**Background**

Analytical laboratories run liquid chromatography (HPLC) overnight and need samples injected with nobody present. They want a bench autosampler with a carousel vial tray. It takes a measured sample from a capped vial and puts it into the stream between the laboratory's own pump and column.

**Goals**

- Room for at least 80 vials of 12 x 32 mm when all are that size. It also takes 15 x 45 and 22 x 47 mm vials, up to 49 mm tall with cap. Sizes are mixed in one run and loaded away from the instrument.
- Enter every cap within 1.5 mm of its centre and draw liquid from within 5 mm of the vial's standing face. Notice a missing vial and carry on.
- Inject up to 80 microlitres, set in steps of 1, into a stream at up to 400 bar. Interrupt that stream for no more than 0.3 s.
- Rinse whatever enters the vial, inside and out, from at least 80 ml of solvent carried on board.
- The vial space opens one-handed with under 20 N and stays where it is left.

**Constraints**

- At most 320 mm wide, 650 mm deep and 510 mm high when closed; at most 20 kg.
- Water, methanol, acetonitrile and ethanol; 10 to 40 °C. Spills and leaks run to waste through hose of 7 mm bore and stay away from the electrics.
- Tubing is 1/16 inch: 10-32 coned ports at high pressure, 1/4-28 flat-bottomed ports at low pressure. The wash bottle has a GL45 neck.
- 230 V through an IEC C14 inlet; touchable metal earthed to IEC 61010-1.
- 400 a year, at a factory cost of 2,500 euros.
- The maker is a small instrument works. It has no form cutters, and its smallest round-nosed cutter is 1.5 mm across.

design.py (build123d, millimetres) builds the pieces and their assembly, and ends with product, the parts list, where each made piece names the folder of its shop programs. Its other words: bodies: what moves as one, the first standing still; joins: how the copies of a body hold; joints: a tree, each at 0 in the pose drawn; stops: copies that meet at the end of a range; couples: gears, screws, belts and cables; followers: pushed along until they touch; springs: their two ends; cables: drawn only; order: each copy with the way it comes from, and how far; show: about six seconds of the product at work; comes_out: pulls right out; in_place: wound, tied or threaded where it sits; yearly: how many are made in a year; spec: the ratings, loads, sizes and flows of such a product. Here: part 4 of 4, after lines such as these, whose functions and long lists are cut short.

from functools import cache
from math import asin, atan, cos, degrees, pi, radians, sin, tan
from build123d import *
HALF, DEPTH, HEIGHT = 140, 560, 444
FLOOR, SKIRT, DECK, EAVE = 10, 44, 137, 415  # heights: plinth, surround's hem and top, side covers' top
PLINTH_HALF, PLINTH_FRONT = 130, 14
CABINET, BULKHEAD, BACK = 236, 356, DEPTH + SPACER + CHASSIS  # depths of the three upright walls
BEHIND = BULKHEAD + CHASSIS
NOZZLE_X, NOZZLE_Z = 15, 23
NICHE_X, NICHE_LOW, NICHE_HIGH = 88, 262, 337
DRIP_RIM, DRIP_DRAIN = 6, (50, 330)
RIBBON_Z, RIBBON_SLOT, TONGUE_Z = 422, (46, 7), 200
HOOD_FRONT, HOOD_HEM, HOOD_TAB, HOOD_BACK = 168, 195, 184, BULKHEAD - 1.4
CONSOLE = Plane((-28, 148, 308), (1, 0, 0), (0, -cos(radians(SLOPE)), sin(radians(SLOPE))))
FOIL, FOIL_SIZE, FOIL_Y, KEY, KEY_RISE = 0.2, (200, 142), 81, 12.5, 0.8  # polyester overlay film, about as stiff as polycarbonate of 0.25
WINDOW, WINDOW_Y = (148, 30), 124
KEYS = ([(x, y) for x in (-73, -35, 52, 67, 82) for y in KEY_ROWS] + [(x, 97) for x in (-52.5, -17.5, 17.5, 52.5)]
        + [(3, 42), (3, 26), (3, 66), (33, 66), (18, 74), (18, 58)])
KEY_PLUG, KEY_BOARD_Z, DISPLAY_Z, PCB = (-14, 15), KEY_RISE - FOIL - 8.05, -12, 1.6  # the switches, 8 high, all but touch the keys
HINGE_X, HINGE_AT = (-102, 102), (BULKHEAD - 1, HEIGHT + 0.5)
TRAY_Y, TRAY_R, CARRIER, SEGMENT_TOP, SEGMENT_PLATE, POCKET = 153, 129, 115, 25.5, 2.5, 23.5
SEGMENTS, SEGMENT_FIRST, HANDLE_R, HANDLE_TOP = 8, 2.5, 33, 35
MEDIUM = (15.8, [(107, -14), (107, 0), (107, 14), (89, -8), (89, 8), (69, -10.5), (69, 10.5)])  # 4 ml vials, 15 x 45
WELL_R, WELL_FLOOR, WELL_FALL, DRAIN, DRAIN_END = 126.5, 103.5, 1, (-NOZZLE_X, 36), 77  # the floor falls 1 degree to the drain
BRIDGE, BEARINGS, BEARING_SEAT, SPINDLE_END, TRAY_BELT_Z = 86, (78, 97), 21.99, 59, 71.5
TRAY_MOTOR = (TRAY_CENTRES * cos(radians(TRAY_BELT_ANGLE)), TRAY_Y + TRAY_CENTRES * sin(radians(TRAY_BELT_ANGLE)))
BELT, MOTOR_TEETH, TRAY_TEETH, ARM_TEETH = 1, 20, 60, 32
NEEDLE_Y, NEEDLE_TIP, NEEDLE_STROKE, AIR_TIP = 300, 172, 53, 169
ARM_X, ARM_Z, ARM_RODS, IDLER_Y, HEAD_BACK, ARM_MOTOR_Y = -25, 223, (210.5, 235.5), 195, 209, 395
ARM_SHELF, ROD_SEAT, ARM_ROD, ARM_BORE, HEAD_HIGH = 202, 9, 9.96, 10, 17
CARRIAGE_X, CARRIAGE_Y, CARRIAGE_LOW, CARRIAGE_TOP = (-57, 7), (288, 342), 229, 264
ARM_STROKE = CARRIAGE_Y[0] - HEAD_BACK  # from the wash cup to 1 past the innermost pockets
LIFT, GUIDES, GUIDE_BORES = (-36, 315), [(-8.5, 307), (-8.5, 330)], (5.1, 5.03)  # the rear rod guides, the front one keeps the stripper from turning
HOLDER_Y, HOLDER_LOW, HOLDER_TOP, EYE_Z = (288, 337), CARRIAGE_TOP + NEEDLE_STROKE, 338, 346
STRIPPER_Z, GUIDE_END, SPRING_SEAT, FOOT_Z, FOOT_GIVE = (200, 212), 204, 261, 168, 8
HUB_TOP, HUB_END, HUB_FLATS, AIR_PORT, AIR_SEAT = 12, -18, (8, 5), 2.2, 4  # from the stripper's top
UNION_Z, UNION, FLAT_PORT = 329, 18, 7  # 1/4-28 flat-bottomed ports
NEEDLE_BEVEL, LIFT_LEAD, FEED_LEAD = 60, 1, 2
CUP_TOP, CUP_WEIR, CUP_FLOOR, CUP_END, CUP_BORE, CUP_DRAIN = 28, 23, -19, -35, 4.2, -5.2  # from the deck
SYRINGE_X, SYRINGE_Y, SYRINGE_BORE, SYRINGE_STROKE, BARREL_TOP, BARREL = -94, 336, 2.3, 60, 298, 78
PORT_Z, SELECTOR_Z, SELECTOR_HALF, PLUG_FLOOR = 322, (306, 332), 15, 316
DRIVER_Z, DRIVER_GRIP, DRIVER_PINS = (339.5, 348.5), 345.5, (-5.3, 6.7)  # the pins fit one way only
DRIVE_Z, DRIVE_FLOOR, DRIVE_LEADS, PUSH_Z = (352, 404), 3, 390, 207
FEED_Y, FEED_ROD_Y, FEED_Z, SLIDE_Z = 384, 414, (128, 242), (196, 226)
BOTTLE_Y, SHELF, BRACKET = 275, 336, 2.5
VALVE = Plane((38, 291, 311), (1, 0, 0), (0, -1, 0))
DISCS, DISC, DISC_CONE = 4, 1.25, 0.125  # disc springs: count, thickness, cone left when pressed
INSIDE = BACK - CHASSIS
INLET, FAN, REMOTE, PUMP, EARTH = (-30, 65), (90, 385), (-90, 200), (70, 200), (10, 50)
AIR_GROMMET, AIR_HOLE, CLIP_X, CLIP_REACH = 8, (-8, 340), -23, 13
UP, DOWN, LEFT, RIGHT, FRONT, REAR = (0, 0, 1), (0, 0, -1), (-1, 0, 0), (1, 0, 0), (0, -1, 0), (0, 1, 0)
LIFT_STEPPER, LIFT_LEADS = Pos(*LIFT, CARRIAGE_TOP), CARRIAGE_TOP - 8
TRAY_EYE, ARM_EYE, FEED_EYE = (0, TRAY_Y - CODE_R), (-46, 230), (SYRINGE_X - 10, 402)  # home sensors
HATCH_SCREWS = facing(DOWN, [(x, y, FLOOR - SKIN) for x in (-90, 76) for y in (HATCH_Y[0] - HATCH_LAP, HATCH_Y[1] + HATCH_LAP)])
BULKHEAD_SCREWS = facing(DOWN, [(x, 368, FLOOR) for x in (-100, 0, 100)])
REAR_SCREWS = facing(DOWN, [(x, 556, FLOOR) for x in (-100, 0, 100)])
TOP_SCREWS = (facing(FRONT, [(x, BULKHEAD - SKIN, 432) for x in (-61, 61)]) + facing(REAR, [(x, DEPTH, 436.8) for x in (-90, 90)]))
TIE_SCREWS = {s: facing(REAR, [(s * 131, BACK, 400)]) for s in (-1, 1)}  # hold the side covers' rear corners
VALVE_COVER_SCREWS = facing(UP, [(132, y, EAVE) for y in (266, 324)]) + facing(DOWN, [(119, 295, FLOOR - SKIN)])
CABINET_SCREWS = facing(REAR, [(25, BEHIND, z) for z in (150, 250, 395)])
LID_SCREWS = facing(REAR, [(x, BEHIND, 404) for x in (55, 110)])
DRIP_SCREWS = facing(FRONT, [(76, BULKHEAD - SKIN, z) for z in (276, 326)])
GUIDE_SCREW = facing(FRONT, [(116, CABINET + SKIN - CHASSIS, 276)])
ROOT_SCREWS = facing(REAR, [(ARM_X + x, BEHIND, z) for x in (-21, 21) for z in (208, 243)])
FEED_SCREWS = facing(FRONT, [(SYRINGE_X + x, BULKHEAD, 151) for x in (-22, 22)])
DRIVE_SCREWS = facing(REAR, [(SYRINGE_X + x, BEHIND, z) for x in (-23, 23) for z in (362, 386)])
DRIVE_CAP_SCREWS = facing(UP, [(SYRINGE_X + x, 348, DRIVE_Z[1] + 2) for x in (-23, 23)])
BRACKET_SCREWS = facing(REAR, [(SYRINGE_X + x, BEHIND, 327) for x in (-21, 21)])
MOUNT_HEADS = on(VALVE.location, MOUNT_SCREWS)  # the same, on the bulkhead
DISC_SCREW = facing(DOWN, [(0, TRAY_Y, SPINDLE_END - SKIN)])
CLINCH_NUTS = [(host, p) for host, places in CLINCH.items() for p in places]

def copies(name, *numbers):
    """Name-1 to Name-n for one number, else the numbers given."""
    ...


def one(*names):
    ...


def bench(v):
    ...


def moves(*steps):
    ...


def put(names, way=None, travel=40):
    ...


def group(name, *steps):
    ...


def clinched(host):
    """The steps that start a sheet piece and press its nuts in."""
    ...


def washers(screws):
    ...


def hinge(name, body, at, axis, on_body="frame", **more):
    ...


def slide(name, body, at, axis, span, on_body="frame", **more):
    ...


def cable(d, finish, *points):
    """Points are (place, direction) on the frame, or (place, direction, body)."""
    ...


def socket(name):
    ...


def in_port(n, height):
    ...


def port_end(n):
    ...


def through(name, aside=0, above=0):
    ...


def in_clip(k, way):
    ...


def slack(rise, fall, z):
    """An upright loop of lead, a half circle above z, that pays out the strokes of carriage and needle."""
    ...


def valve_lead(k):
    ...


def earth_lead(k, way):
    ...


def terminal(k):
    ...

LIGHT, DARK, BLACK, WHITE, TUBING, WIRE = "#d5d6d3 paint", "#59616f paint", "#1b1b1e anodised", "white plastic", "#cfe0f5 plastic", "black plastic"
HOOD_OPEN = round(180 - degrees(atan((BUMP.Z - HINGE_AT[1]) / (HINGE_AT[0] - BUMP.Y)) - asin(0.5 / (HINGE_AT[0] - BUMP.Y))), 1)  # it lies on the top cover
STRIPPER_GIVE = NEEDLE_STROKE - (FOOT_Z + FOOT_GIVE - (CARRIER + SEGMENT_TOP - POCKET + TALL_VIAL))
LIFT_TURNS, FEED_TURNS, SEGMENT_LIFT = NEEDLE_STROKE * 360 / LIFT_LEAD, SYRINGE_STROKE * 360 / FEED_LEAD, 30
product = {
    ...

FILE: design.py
    "joins": [
        *[[c, "Bearing housing-1", "press"] for c in copies("Bearing outer ring", 2)], ["Bearing inner ring-2", "Spindle-1", "press"],
        *[[c, "Carrier-1", "rests"] for c in copies("Small vial segment", 1, 2, 4) + copies("Medium vial segment", 2) + copies("Large vial segment", 2)],
        *[[c, "Plug driver-1", "press"] for c in copies("Driver pin", 2)],
        *[[c, "Valve shaft-1", "press"] for c in copies("Seal pin", 3) + one("Stop pin")],
        *[[c, "Rear panel-1", "press"] for c in copies("Standoff", 6) + one("Earth stud")],
        *[[f"Clinch nut-{k}", f"{host}-1", "press"] for k, (host, _) in enumerate(CLINCH_NUTS, 1)],
        *[[c, "Bulkhead-1", "snap"] for c in copies("Grommet", 4) + one("Air grommet")],
        *[[c, "Valve cover-1", "snap"] for c in copies("Blanking plug", 3)],
        *[[*one(a, b), how] for a, b, how in (
            ("Edge strip", "Bulkhead", "clamp"), ("Air nipple", "Needle hub", "solder"), ("Air needle", "Needle hub", "solder"),
            ("Sample needle", "Needle connector", "crimp"),  # the nut squeezes its ferrule onto the needle, whose end bears on the union's floor
            ("Idler pin", "Head block", "press"), ("Drip spigot", "Drip tray", "weld"),
            ("Arm pin", "Push arm", "press"), ("Arm pin", "Feed slide", "press"), ("Plunger", "Plunger button", "solder"), ("Plunger", "Plunger tip", "press"),
            ("Barrel seal", "Barrel", "press"), ("Barrel", "Barrel end", "glue"),
            ("Mains inlet", "Rear panel", "snap"), ("Shield", "Hood", "glue"), ("Keypad foil", "Hood", "glue"))],
    ],
    "joints": [
        hinge("hood", "hood", (0, *HINGE_AT), LEFT, range=[0, HOOD_OPEN], holds_by=one("Hinge leaf", "Hinge plate")),  # 2 N m against 1.3 at most; past 122 degrees its weight keeps it open
        hinge("tray motor", "tray motor", (*TRAY_MOTOR, BRIDGE), UP),
        hinge("tray", "tray", (0, TRAY_Y, BRIDGE), UP),
        slide("segment", "front segment", (0, TRAY_Y - 90, CARRIER), UP, [0, SEGMENT_LIFT], "tray", loose=True),  # all eight lift off so
        hinge("arm motor", "arm motor", (ARM_X, ARM_MOTOR_Y, ARM_Z), UP, range=[0, ARM_STROKE * 180 / ARM_TEETH]),
        hinge("idler", "idler", (ARM_X, IDLER_Y, ARM_Z), UP),
        slide("carriage", "carriage", (ARM_X, LIFT[1], ARM_RODS[1]), FRONT, [0, ARM_STROKE]),
        hinge("needle screw", "needle screw", (*LIFT, CARRIAGE_TOP), UP, "carriage", range=[0, LIFT_TURNS]),
        slide("needle", "holder", (*GUIDES[1], CARRIAGE_TOP), DOWN, [0, NEEDLE_STROKE], "carriage"),
        slide("stripper", "stripper", (*GUIDES[1], HOLDER_TOP), UP, [0, STRIPPER_GIVE], "holder"),
        slide("foot", "foot", (0, NEEDLE_Y, FOOT_Z + FOOT_GIVE), UP, [0, FOOT_GIVE], "stripper"),
        hinge("syringe screw", "syringe screw", (SYRINGE_X, FEED_Y, FEED_Z[0]), UP, range=[0, FEED_TURNS]),
        slide("syringe", "plunger", (SYRINGE_X, FEED_ROD_Y, PUSH_Z), DOWN, [0, SYRINGE_STROKE]),
        hinge("selector", "selector", (SYRINGE_X, SYRINGE_Y, PORT_Z), UP),
        hinge("inject", "rotor", VALVE.origin, FRONT, range=[0, 60]),  # the motor slows before each stop, and its current is limited there
        {"name": "bottle", "type": "screw", "on": "frame", "moves": "bottle", "at": bench((SYRINGE_X, BOTTLE_Y, SHELF)), "axis": DOWN, "pitch": 4, "range": [0, 1980], "comes_out": True},
    ],
    "stops": [{"joint": joint, "at": at, "between": one(a, b)} for joint, at, a, b in (
        ("hood", 0, "Hood", "Valve cover"), ("hood", HOOD_OPEN, "Hood", "Top cover"),
        ("carriage", 0, "Carriage", "Arm root"), ("carriage", ARM_STROKE, "Carriage", "Head block"),
        ("needle", 0, "Rod clip", "Carriage"), ("needle", NEEDLE_STROKE, "Needle holder", "Carriage"),
        ("syringe", 0, "Push arm", "Bulkhead"), ("syringe", SYRINGE_STROKE, "Push arm", "Bulkhead"),
        ("inject", 0, "Stop pin", "Valve body"), ("inject", 60, "Stop pin", "Valve body"), ("bottle", 0, "Wash bottle", "Bottle cap"))],
    "couples": [
        {"follows": "tray", "drive": "tray motor", "between": one("Tray pulley", "Motor pulley"), "belt": "Tray belt-1"},
        {"follows": "idler", "drive": "arm motor", "between": one("Idler", "Arm pulley"), "belt": "Arm belt-1"},
        {"follows": "carriage", "drive": "arm motor", "ratio": ARM_TEETH / 180, "between": one("Belt clamp", "Arm pulley"), "belt": "Arm belt-1"},  # a slide clamped to one strand
        {"follows": "needle", "drive": "needle screw", "ratio": LIFT_LEAD / 360, "between": one("Needle lead nut", "Needle lead screw")},
        {"follows": "syringe", "drive": "syringe screw", "ratio": FEED_LEAD / 360, "between": one("Syringe lead nut", "Syringe lead screw")},
    ],
    "followers": [{"joint": "stripper", "between": one("Foot sleeve", "Wash cup"), "toward": -1},  # a vial's cap stops them as the cup does
                  {"joint": "foot", "between": one("Stripper foot", "Wash cup"), "toward": -1}],
    "springs": [{"copy": "Stripper spring-1", "from": ["stripper", bench((*GUIDES[0], STRIPPER_Z[1]))], "to": ["carriage", bench((*GUIDES[0], SPRING_SEAT))]},
                {"copy": "Foot spring-1", "from": ["foot", bench((0, NEEDLE_Y, FOOT_Z + 2))], "to": ["stripper", bench((0, NEEDLE_Y, STRIPPER_Z[1] + HUB_END))]}],
    "cables": [  # tubes and hoses too; a motor's or sensor's wires as one, without ties
        cable(1.6, TUBING, ((SYRINGE_X, SYRINGE_Y - 26, PORT_Z), FRONT), ((SYRINGE_X + 8, 305, 327), UP), ((SYRINGE_X + 12, 312, 340), UP), ((-62, 316, 366), (1, 0.3, 1)),  # buffer tube, one turn of its coil
              ((-48, 340, 388), (1, 0.5, 0.3)), in_clip(0, RIGHT), ((-10, 348, 380), DOWN), ((-32, 343, 367), LEFT), ((-48, 342, 383), UP), ((-20, 338, 416), RIGHT), ((10, 280, 360), DOWN), port_end(3)),
        cable(1.6, TUBING, ((0, NEEDLE_Y, UNION_Z + UNION + 11), UP, "holder"), ((4, 275, 385), FRONT), ((9, 245, 320), DOWN), port_end(4)),  # bore 0.25: 21 microlitres with the needle
        cable(1.6, TUBING, ((SYRINGE_X + 26, SYRINGE_Y, PORT_Z), RIGHT), ((-57, 325, 335), UP), ((-78, 292, 354), LEFT), ((SYRINGE_X, BOTTLE_Y, SHELF), DOWN), ((SYRINGE_X, BOTTLE_Y, 240), DOWN)),
        cable(1.6, TUBING, ((SYRINGE_X - 26, SYRINGE_Y, PORT_Z), LEFT), ((-131, 325, 290), DOWN), ((-120, 305, 190), (0.5, 0, -1)), ((-50, NEEDLE_Y, DECK + 14), RIGHT), ((-6.5, NEEDLE_Y, DECK + 12), RIGHT)),
        cable(3, "clear", ((0, NEEDLE_Y + 7, STRIPPER_Z[1] + AIR_PORT), REAR, "stripper"), ((10.5, 330, 230), UP, "stripper"), ((10.5, 330, 335), UP), ((0, 340, 356), (-1, 1, 0)),
              ((AIR_HOLE[0], BULKHEAD + 1, AIR_HOLE[1]), REAR), ((0, 430, 270), DOWN), ((PUMP[0], BEHIND + 62, PUMP[1]), FRONT)),
        cable(8, "clear", ((0, NEEDLE_Y, DECK + CUP_END - 16), DOWN), ((NOZZLE_X, 250, 35), FRONT), ((NOZZLE_X, PLINTH_FRONT + 11, NOZZLE_Z), FRONT)),  # the drain hoses are 8 x 5
        cable(8, "clear", ((*DRAIN, DRAIN_END + 11), DOWN), ((*DRAIN, DRAIN_END - 3), DOWN), ((DRAIN[0], 72, 42), DOWN), ((-NOZZLE_X, PLINTH_FRONT + 11, NOZZLE_Z), FRONT)),
        cable(8, "clear", ((*DRIP_DRAIN, NICHE_LOW - 5), DOWN), ((*DRIP_DRAIN, DECK - 8), DOWN), ((8, NEEDLE_Y, DECK + CUP_END - 9), LEFT)),
        cable(3, WIRE, ((TRAY_MOTOR[0] + 21, TRAY_MOTOR[1], BRIDGE + 28), RIGHT), ((-50, 300, 70), DOWN), through("tray", 1), ((-90, 500, 150), UP), socket("tray motor")),
        cable(3, WIRE, ((ARM_X, ARM_MOTOR_Y + 21, ARM_SHELF - 30), REAR), socket("arm motor")),
        *[cable(2, "#c8741e plastic", ((LIFT[0] + d, LIFT[1] + 17.6, LIFT_LEADS), REAR, "carriage"), ((LIFT[0] + d, CARRIAGE_Y[1], LIFT_LEADS), REAR, "carriage"),
                ((LIFT[0] + d, 347, CARRIAGE_TOP), UP, "carriage"), ((-56 + d, 345 + d, 334), UP),  # the loop pays out the carriage's stroke
                ((-46, 344 + d, 347), RIGHT), ((LIFT[0] + d, 344 + d, 337), DOWN), through("needle", d, -0.6), socket("needle motor")) for d in (-1.1, 1.1)],
        cable(2, WIRE, ((LIFT[0] + 30, LIFT[1], EYE_Z), RIGHT, "holder"), ((5, LIFT[1], EYE_Z + 11), UP, "holder"), *slack((5, LIFT[1]), (5, 346), 392),
              in_clip(1, LEFT), ((-36, 348, 342), DOWN), through("needle", 1.2, 2), socket("needle sensor")),
        cable(2, WIRE, ((GUIDES[1][0] - 30, GUIDES[1][1], EYE_Z), LEFT, "holder"), ((-49, GUIDES[1][1], EYE_Z + 11), UP, "holder"), *slack((-40, 326), (-3, 336), 384),
              in_clip(1, LEFT), ((-39, 348, 342), DOWN), through("needle", -1.2, 2), socket("vial sensor")),
        *[cable(2, WIRE, valve_lead(k), through("valve", 1.5 - 3 * k), ((-60, 520, 320), LEFT), socket(name)) for k, name in enumerate(("load sensor", "inject sensor"))],
        cable(3, WIRE, ((SYRINGE_X, FEED_Y + 21, FEED_Z[0] - 34), REAR), ((-40, 500, 190), UP), socket("syringe motor")),
        cable(3, WIRE, ((SYRINGE_X, SYRINGE_Y + 12.5, DRIVE_LEADS), REAR), ((SYRINGE_X, 380, DRIVE_LEADS), REAR), socket("selector motor")),
        cable(2.5, WIRE, ((VALVE.origin.X, BULKHEAD + 96.5, VALVE.origin.Z), REAR), socket("valve motor")),
        cable(2.5, WIRE, ((PUMP[0] + 13.5, BEHIND + 50, PUMP[1]), RIGHT), ((90, 490, 280), UP), socket("pump")),
        cable(2.5, WIRE, ((FAN[0], INSIDE - 12, FAN[1] - 30), DOWN), ((65, 530, 340), LEFT), socket("fan")),
        cable(2, WIRE, ((*TRAY_EYE, SPINDLE_END + 28), UP), ((-45, 160, 94), REAR), ((-45, 245, 90), REAR), through("tray", -1.5), ((-120, 500, 250), UP), socket("tray sensor")),
        cable(2, WIRE, ((ARM_EYE[0], CARRIAGE_Y[1] + 25.5, ARM_EYE[1]), REAR), socket("arm sensor")),
        cable(2, WIRE, ((*FEED_EYE, SLIDE_Z[1] + 26), UP), socket("syringe sensor")),
        cable(2, WIRE, ((SYRINGE_X, SYRINGE_Y + 35.5, DRIVER_GRIP), REAR), socket("selector sensor")),
        cable(5, "grey plastic", (CONSOLE.from_local_coords((*KEY_PLUG, KEY_BOARD_Z - 10)), -CONSOLE.z_dir, "hood"), ((-30, 240, 420), (0, 1, 0.3), "hood"),
              ((0, 330, 430), REAR, "hood"), ((0, BULKHEAD + 2, RIBBON_Z), REAR), socket("keypad")),
        cable(2.5, "grey plastic", (CONSOLE.from_local_coords((0, WINDOW_Y, DISPLAY_Z - PCB)), -CONSOLE.z_dir, "hood"), ((6, 330, 430), REAR, "hood"), ((6, BULKHEAD + 2, RIBBON_Z), REAR), socket("display")),
        cable(2.5, WIRE, ((REMOTE[0], INSIDE - 10, REMOTE[1]), FRONT), ((-20, 520, 300), UP), socket("remote")),
        *[cable(2, colour, (terminal(k)[0], FRONT), ((60 - 4 * k, 520, 200), UP), socket("supply")) for k, colour in ((3, WIRE), (5, "red plastic"))],
        *[cable(2.5, colour, ((INLET[0] + x, BACK - 24, INLET[1] + z), FRONT), terminal(k)) for k, x, z, colour in ((0, -7, 14, "brown plastic"), (1, 7, 14, "blue plastic"))],
        cable(2.5, "green plastic", ((INLET[0], BACK - 24, INLET[1] - 11.5), FRONT), earth_lead(0, REAR)),
        cable(2.5, "green plastic", earth_lead(1, FRONT), terminal(2)),
    ],
    "order": [
        *clinched("Plinth"), put(copies("Foot", 4), DOWN), put(copies("Foot screw", 4), DOWN), put(copies("Foot nut", 4), UP),
        put(copies("Drain nozzle", 2), FRONT), put(copies("Nozzle nut", 2), REAR),
        group("surround", put("Surround-1"), put("Wash cup-1", UP), put("Cup clip-1", DOWN), put("Drain tee-1", DOWN), put("Hose clip-1", DOWN)),
        group("spindle", put("Bearing housing-1"), put(["Bearing outer ring-2", "Bearing inner ring-2"], UP),
              put("Spindle-1", UP, 60),  # pressed against a tube that backs the inner ring through the empty lower seat
              put(one("Bearing outer ring", "Bearing inner ring"), DOWN), put("Preload washer-1", DOWN), put("Spindle clip-1", LEFT)),
        group("tray drive", *clinched("Bridge"), put("@spindle", UP), put(copies("Housing screw", 3), UP), put("Tray pulley-1", DOWN), put("Pulley set screw-1", RIGHT),
              put(one("Stepper", "Stepper shaft"), UP), put(copies("Motor screw", 4), DOWN), put("Motor pulley-1", DOWN), put("Pulley set screw-2", RIGHT),
              put("Tray belt-1") | {"in_place": "threaded"}, put("Home sensor-1", UP), put("Sensor nut-1", DOWN), put("Code disc-1", DOWN),
              put(washers(DISC_SCREW), DOWN), put("Disc screw-1", DOWN), put("@surround", UP, 90), put(copies("Surround screw", 4), DOWN)),
        put("@tray drive", UP), put(copies("Bridge screw", 2), RIGHT), put(copies("Bridge screw", 3, 4), LEFT),
        put("Carrier-1", UP), put(copies("Carrier screw", 3), UP),
        group("carriage", put("Carriage-1"), put(one("Needle stepper", "Needle lead screw"), UP), put("Motor plate-1", UP, 90),
              put(copies("Motor screw", 9, 10, 11, 12), UP), put(copies("Plate screw", 2), UP),
              group("hub", put("Needle hub-1"), put("Air needle-1", DOWN), put("Air nipple-1", REAR), put("Air seal-1", UP), put("Needle nut-1", UP)),
              group("stripper", put("Stripper block-1"), put("@hub", UP, 60), put("Foot spring-1", DOWN), put("Stripper foot-1", DOWN), put("Foot sleeve-1", DOWN),
                    put(copies("Guide rod", 2), UP), put(copies("Guide rod screw", 2), DOWN), put("Rod clip-1", LEFT, 10), put("Stripper spring-1", UP, 140)),
              put("@stripper", DOWN, 150),
              group("holder", put("Needle holder-1"), put("Needle lead nut-1", UP), put(copies("Nut screw", 2), UP), put("Sensor block-1", UP), put(copies("Sensor block screw", 2), UP),
                    put("Home sensor-3", RIGHT), put("Sensor nut-3", RIGHT), put("Vial sensor-1", LEFT), put("Sensor nut-6", LEFT)),
              put("@holder", UP), put(copies("Rod clip", 2, 3), RIGHT, 20),
              group("needle", put("Needle union-1"), put("Needle connector-1", DOWN), put("Sample needle-1", DOWN), put("Tube nut-4", UP)),
              put("@needle", UP, 200), put("Depth screw-1", FRONT)),
        group("slide", put("Feed slide-1"), put("Syringe lead nut-1", UP), put(copies("Nut screw", 3, 4), UP), put("Feed rod-1", UP, 110),
              put("Push arm-1", FRONT), put("Arm pin-1", RIGHT)),
        group("feed", *clinched("Feed frame"), put("@slide", REAR, 70), put("Feed rod screw-1", DOWN), put("Feed rod screw-2", UP),
              put(one("Syringe stepper", "Syringe lead screw"), DOWN, 110), put(copies("Motor screw", 13, 14, 15, 16), UP, 15), put("Home sensor-4", UP), put("Sensor nut-4", UP)),
        group("barrel", put("Barrel end-1"), put("Barrel seal-1", DOWN), put("Barrel-1", DOWN)),
        group("plunger", put("Plunger-1"), put("Plunger button-1", DOWN), put("Plunger tip-1", UP)),
        group("driver", put("Plug driver-1"), put(copies("Driver pin", 2), DOWN)),
        group("selector drive", put("Drive housing-1"), put(one("Selector stepper", "Selector stepper shaft"), UP, 70), put(copies("Selector motor screw", 2), DOWN),
              put("@driver", DOWN), put("Plug set screw-1", FRONT), put("Drive cap-1", UP), put(washers(DRIVE_CAP_SCREWS[:1]), UP), put(copies("Drive screw", 5, 6), UP)),
        group("bracket", *clinched("Bottle bracket"), put("Bottle cap-1", DOWN), put(copies("Cap screw", 2), UP)),
        group("valve shaft", put("Valve shaft-1"), put(copies("Seal pin", 3), FRONT)),
        group("valve", put("Valve body-1"), *[put(c, FRONT) for c in copies("Disc spring", DISCS)], put(one("Thrust bearing cage", "Thrust bearing washer"), FRONT),
              put("@valve shaft", FRONT, 50), put("Stop pin-1", valve_lead(0)[1]), put("Rotor seal-1", FRONT), put("Stator-1", FRONT), put(copies("Stator screw", 3), FRONT)),
        group("injector", put("Valve mount-1"), put(one("Valve motor", "Valve motor shaft"), REAR), put(copies("Valve motor screw", 4), FRONT, 50), put("Coupling-1", FRONT),
              put("@valve", FRONT), put(copies("Valve set screw", 2), RIGHT), put("Valve set screw-3", UP),
              *[put(c, valve_lead(k)[1]) for k in (0, 1) for c in (f"Valve sensor-{k + 1}", f"Sensor nut-{k + 7}")]),
        group("drip tray", put("Drip tray-1"), put("Drip spigot-1", DOWN)),
        group("arm drive", *clinched("Motor shelf"), put(["Stepper-2", "Stepper shaft-2"], DOWN), put(copies("Motor screw", 5, 6, 7, 8), UP), put("Arm pulley-1", UP), put("Pulley set screw-3", RIGHT)),
        group("head", put("Head block-1"), put("Idler pin-1", UP), put("Idler-1", UP), put("Head block-2", UP)),
        group("wall", *clinched("Bulkhead"), put(copies("Grommet", 3) + one("Air grommet"), FRONT, 10), put("Edge strip-1") | moves((0, 0, 3.1), (0, -10, 0)),
              put(copies("Tube clip", 2), FRONT), put(copies("Clip screw", 2), FRONT),
              put("Arm root-1", FRONT), put(washers(ROOT_SCREWS[:1]), REAR), put(copies("Root screw", 4), REAR), put("Home sensor-2", REAR), put("Sensor nut-2", REAR),
              put(copies("Arm rod", 2), FRONT), put("Rod set screw-1", DOWN), put("Rod set screw-2", UP), put("@carriage", FRONT, 150),
              put("@head", FRONT), put(copies("Rod set screw", 3, 4), LEFT), put("@arm drive", REAR), put(copies("Shelf screw", 2), FRONT),
              put("Arm belt-1") | {"in_place": "threaded"}, put("Belt clamp-1", LEFT), put(copies("Clamp screw", 2), LEFT),
              put("@feed", REAR), put("Slot bezel-1", FRONT), put(washers(FEED_SCREWS[:1]), FRONT), put(copies("Feed frame screw", 4), FRONT),
              put("@plunger", UP), put("Plunger nut-1", DOWN), put("@barrel", UP, 90), put("Selector body-1", UP),
              put(copies("Selector washer", 2), FRONT), put(copies("Selector screw", 2), FRONT, 50),
              put("Selector plug-1", UP), put("Plug spring-1", UP), put("Tube nut-1", LEFT), put("Tube nut-2", FRONT), put("Tube nut-3", RIGHT, 10),
              put("@bracket", UP), put(washers(BRACKET_SCREWS[:1]), REAR), put(copies("Bracket screw", 2), REAR),
              put("@selector drive", UP), put(washers(DRIVE_SCREWS[:1]), REAR), put(copies("Drive screw", 4), REAR),
              put("Home sensor-5", REAR), put("Sensor nut-5", REAR), put("@drip tray", FRONT, 130), put(washers(DRIP_SCREWS[:1]), FRONT, 130), put(copies("Drip tray screw", 2), FRONT, 130),
              put("@injector", FRONT, 110), put(washers(MOUNT_HEADS[:1]), REAR, 110), put(copies("Mount screw", 3), REAR, 110), put("Air pump-1", REAR), put(copies("Pump screw", 2), FRONT),
              put(copies("Hinge plate", 2) + copies("Hinge leaf", 2), FRONT), put(copies("Hinge screw", 4), FRONT)),
        put("@wall", UP, 150), put("Grommet-4", REAR, 10), put(washers(BULKHEAD_SCREWS), DOWN), put(copies("Bulkhead screw", 3), DOWN),
        *[group(name.lower(), *clinched(name)) for name in ("Left cover", "Right cover", "Cabinet", "Cabinet lid", "Capillary guide")],
        put("@left cover", LEFT), put("@right cover", RIGHT), put(copies("Cover screw", 1, 2, 3, 6, 7, 8), FRONT), put(copies("Cover screw", 4, 5, 9, 10), DOWN),
        put("@cabinet", FRONT, 140), put("@cabinet lid") | moves((0, 0, 5), (0, -35, 0), (0, 0, 60)),
        put(washers(CABINET_SCREWS + LID_SCREWS[:1]), REAR), put(copies("Cabinet screw", 5), REAR),
        put("Valve cover-1", RIGHT), put(copies("Valve cover screw", 2), UP), put(washers(VALVE_COVER_SCREWS[2:]), DOWN), put("Valve cover screw-3", DOWN), put(copies("Blanking plug", 3), RIGHT),
        put("@capillary guide", FRONT), put(washers(GUIDE_SCREW), FRONT), put("Guide screw-1", FRONT), put("Guide stud-1", RIGHT),
        *[put(c, -port_end(n)[1], 15) for c, n in (("Loop fitting-1", 2), ("Loop fitting-2", 5), ("Buffer fitting-1", 3), ("Needle fitting-1", 4))],
        put("Sample loop-1") | {"in_place": "threaded"},  # its ends are sprung into the loose fittings, which are then tightened
        group("back", *clinched("Rear panel"), put(copies("Standoff", 6) + one("Earth stud"), REAR), put("Controller board-1", FRONT), put(copies("Board screw", 6), FRONT),
              put("Power supply-1", FRONT), put(copies("Supply screw", 4), REAR), put("Mains inlet-1", REAR), put("Fan-1", FRONT), put(copies("Fan screw", 4), REAR),
              put("Remote socket-1", FRONT), put(copies("Jack post", 2), REAR), put("Earth washer-3", FRONT), *[put(f"Earth {part}-{k}", FRONT) for k in (1, 2) for part in ("tag", "washer", "nut")]),
        put("@back", REAR, 60), put(washers(REAR_SCREWS), DOWN), put(copies("Rear panel screw", 3), DOWN),

        put(copies("Spacer", 2), UP, 60), put(washers(TIE_SCREWS[-1] + TIE_SCREWS[1]), REAR), put(copies("Tie screw", 2), REAR),
        put("Top cover-1", UP), put(copies("Top cover screw", 2), FRONT), put(washers(TOP_SCREWS[2:]), REAR), put(copies("Top cover screw", 3, 4), REAR),
        put("Wash bottle-1") | moves((0, 0, -25), (0, -150, 0)),
        put("Hatch-1", DOWN), put(washers(HATCH_SCREWS[:1]), DOWN), put(copies("Hatch screw", 4), DOWN),
        *[put(c) | moves((0, 0, 44), (0, -300, 0)) for c in copies("Small vial segment", 4) + copies("Medium vial segment", 2) + copies("Large vial segment", 2)],
        group("hood", put("Hood-1"), put("Shield-1", REAR), put("Keypad board-1", -CONSOLE.z_dir), put(copies("Keypad screw", 8), -CONSOLE.z_dir),
              put("Display-1", -CONSOLE.z_dir), put(copies("Display screw", 4), -CONSOLE.z_dir), put("Keypad foil-1", CONSOLE.z_dir)),
        put("@hood", FRONT, 200), put(copies("Hood screw", 4), UP),
    ],
    "show": [
        {"move": {"hood": 110}, "seconds": 1},
        {"move": {"tray motor": 3 * (45 - SEGMENT_FIRST + MEDIUM[1][-1][1]), "arm motor": (NEEDLE_Y - TRAY_Y - MEDIUM[1][-1][0]) * 180 / ARM_TEETH}, "seconds": 0.9},
        {"move": {"needle screw": 0.9 * LIFT_TURNS}, "seconds": 0.6},
        {"move": {"syringe screw": FEED_TURNS}, "seconds": 0.6},
        {"move": {"inject": 60, "needle screw": 0}, "seconds": 0.6},
        {"move": {"arm motor": 0, "selector": -90}, "seconds": 0.5},
        {"move": {"needle screw": LIFT_TURNS, "selector": 0}, "seconds": 0.6},
        {"move": {"syringe screw": 0}, "seconds": 0.5},
        {"move": {"needle screw": 0, "hood": 0}, "seconds": 1},
    ],
    "spec": {
        "size": [None, 2 * HALF, None], "volts": 230, "watts": 100, "bar": 400, "range_c": [10, 40],
        "mates": [["Small vial segment-1", "vial 12x32 hole"], ["Stator-1", "10-32 port"], ["Selector body-1", "1/4-28 port"],
                  ["Wash bottle-1", "GL45 neck"], ["Bottle cap-1", "GL45 cap"]],
        "wetted": one("Sample needle", "Air needle", "Needle union", "Needle connector", "Loop fitting", "Buffer fitting", "Needle fitting", "Tube nut", "Stator", "Rotor seal", "Sample loop", "Selector body", "Selector plug", "Barrel", "Barrel seal", "Plunger tip", "Wash cup", "Wash bottle"),
        "meets": ["water", "methanol", "acetonitrile", "ethanol"],
        "flows": [{"of": "water", "bar": 400, "in": bench(in_port(1, -11)), "out": bench(in_port(6, -11)),
                   "open": {"inject": 0}, "shut": {"inject": 30}, "bore": 0.25}],
        "work": [{"drive": "needle screw", "by": "motor", "out": "needle", "travel": NEEDLE_STROKE, "newtons": 45, "rated": 50},  # it lifts the stripper against its spring; at what turns, the figures are N mm
                 {"drive": "inject", "by": "motor", "out": "inject", "travel": 60, "newtons": 1550, "rated": 3000},
                 {"drive": "selector", "by": "motor", "out": "selector", "travel": 180, "newtons": 190, "rated": 600},
                 {"drive": "syringe screw", "by": "motor", "out": "syringe", "travel": SYRINGE_STROKE, "newtons": 10, "rated": 400}],
        "acts": [
            {"act": "door", "joint": "hood", "from": 0, "to": 110, "grip": "Hood-1", "at": bench((120, HOOD_FRONT, HOOD_HEM)), "hold": "Plinth-1",  # fingers hook under the lip
             "by": ["friction of the two torque hinges"], "curve": [[0, 6], [3, 11], [30, 11], [90, 8], [110, 7]], "source": "worked"},
            {"act": "lift", "joint": "segment", "from": 0, "to": SEGMENT_LIFT, "grip": "Small vial segment-3", "at": bench((0, TRAY_Y - HANDLE_R - 1, CARRIER + HANDLE_TOP - 4)),
             "hold": "Plinth-1", "by": [], "curve": [[0, 0.3], [SEGMENT_LIFT, 0.3]], "source": "worked"},
            {"act": "tube from hole", "mate": "vial 12x32", "from": 0, "to": POCKET, "grip": "Small vial segment-3", "at": bench((0, TRAY_Y - 93, CARRIER + SEGMENT_TOP)),
             "hold": "Plinth-1", "by": [], "curve": [[0, 0.05], [POCKET, 0.05]], "source": "worked"},
            {"act": "screw cap", "joint": "bottle", "from": 0, "to": 1980, "grip": "Wash bottle-1", "at": bench((SYRINGE_X - 28, BOTTLE_Y, SHELF - 70)), "hold": "Plinth-1",
             "by": [one("Wash bottle", "Bottle cap")], "curve": [[0, 900], [20, 60], [1980, 20]], "source": "worked"},
            {"act": "key press", "mate": "tact switch under the foil", "from": 0, "to": 0.35, "grip": "Keypad foil-1", "at": bench(CONSOLE.from_local_coords((*KEYS[0], KEY_RISE))),
             "hold": "Plinth-1", "by": ["snap dome of the switch, 2.5 N", "the foil, 7 N/mm"], "curve": [[0, 0], [0.05, 0.35], [0.2, 3.9], [0.3, 3.1], [0.35, 4.5]], "source": "worked"},
            {"act": "fitting nut", "mate": "10-32 fitting", "from": 0, "to": 270, "grip": "Stator-1", "at": bench(in_port(1, 0)), "hold": "Plinth-1",
             "by": ["ferrule in its cone"], "curve": [[0, 20], [180, 150], [270, 400]], "source": "worked"},
            {"act": "hose on barb", "mate": "hose of 7 mm bore", "from": 0, "to": 10, "grip": "Drain nozzle-2", "at": bench((NOZZLE_X, PLINTH_FRONT - 22, NOZZLE_Z)), "hold": "Plinth-1",
             "by": ["stretch of the hose"], "curve": [[0, 0], [2, 12], [10, 25]], "source": "worked"},
        ],
    },
}
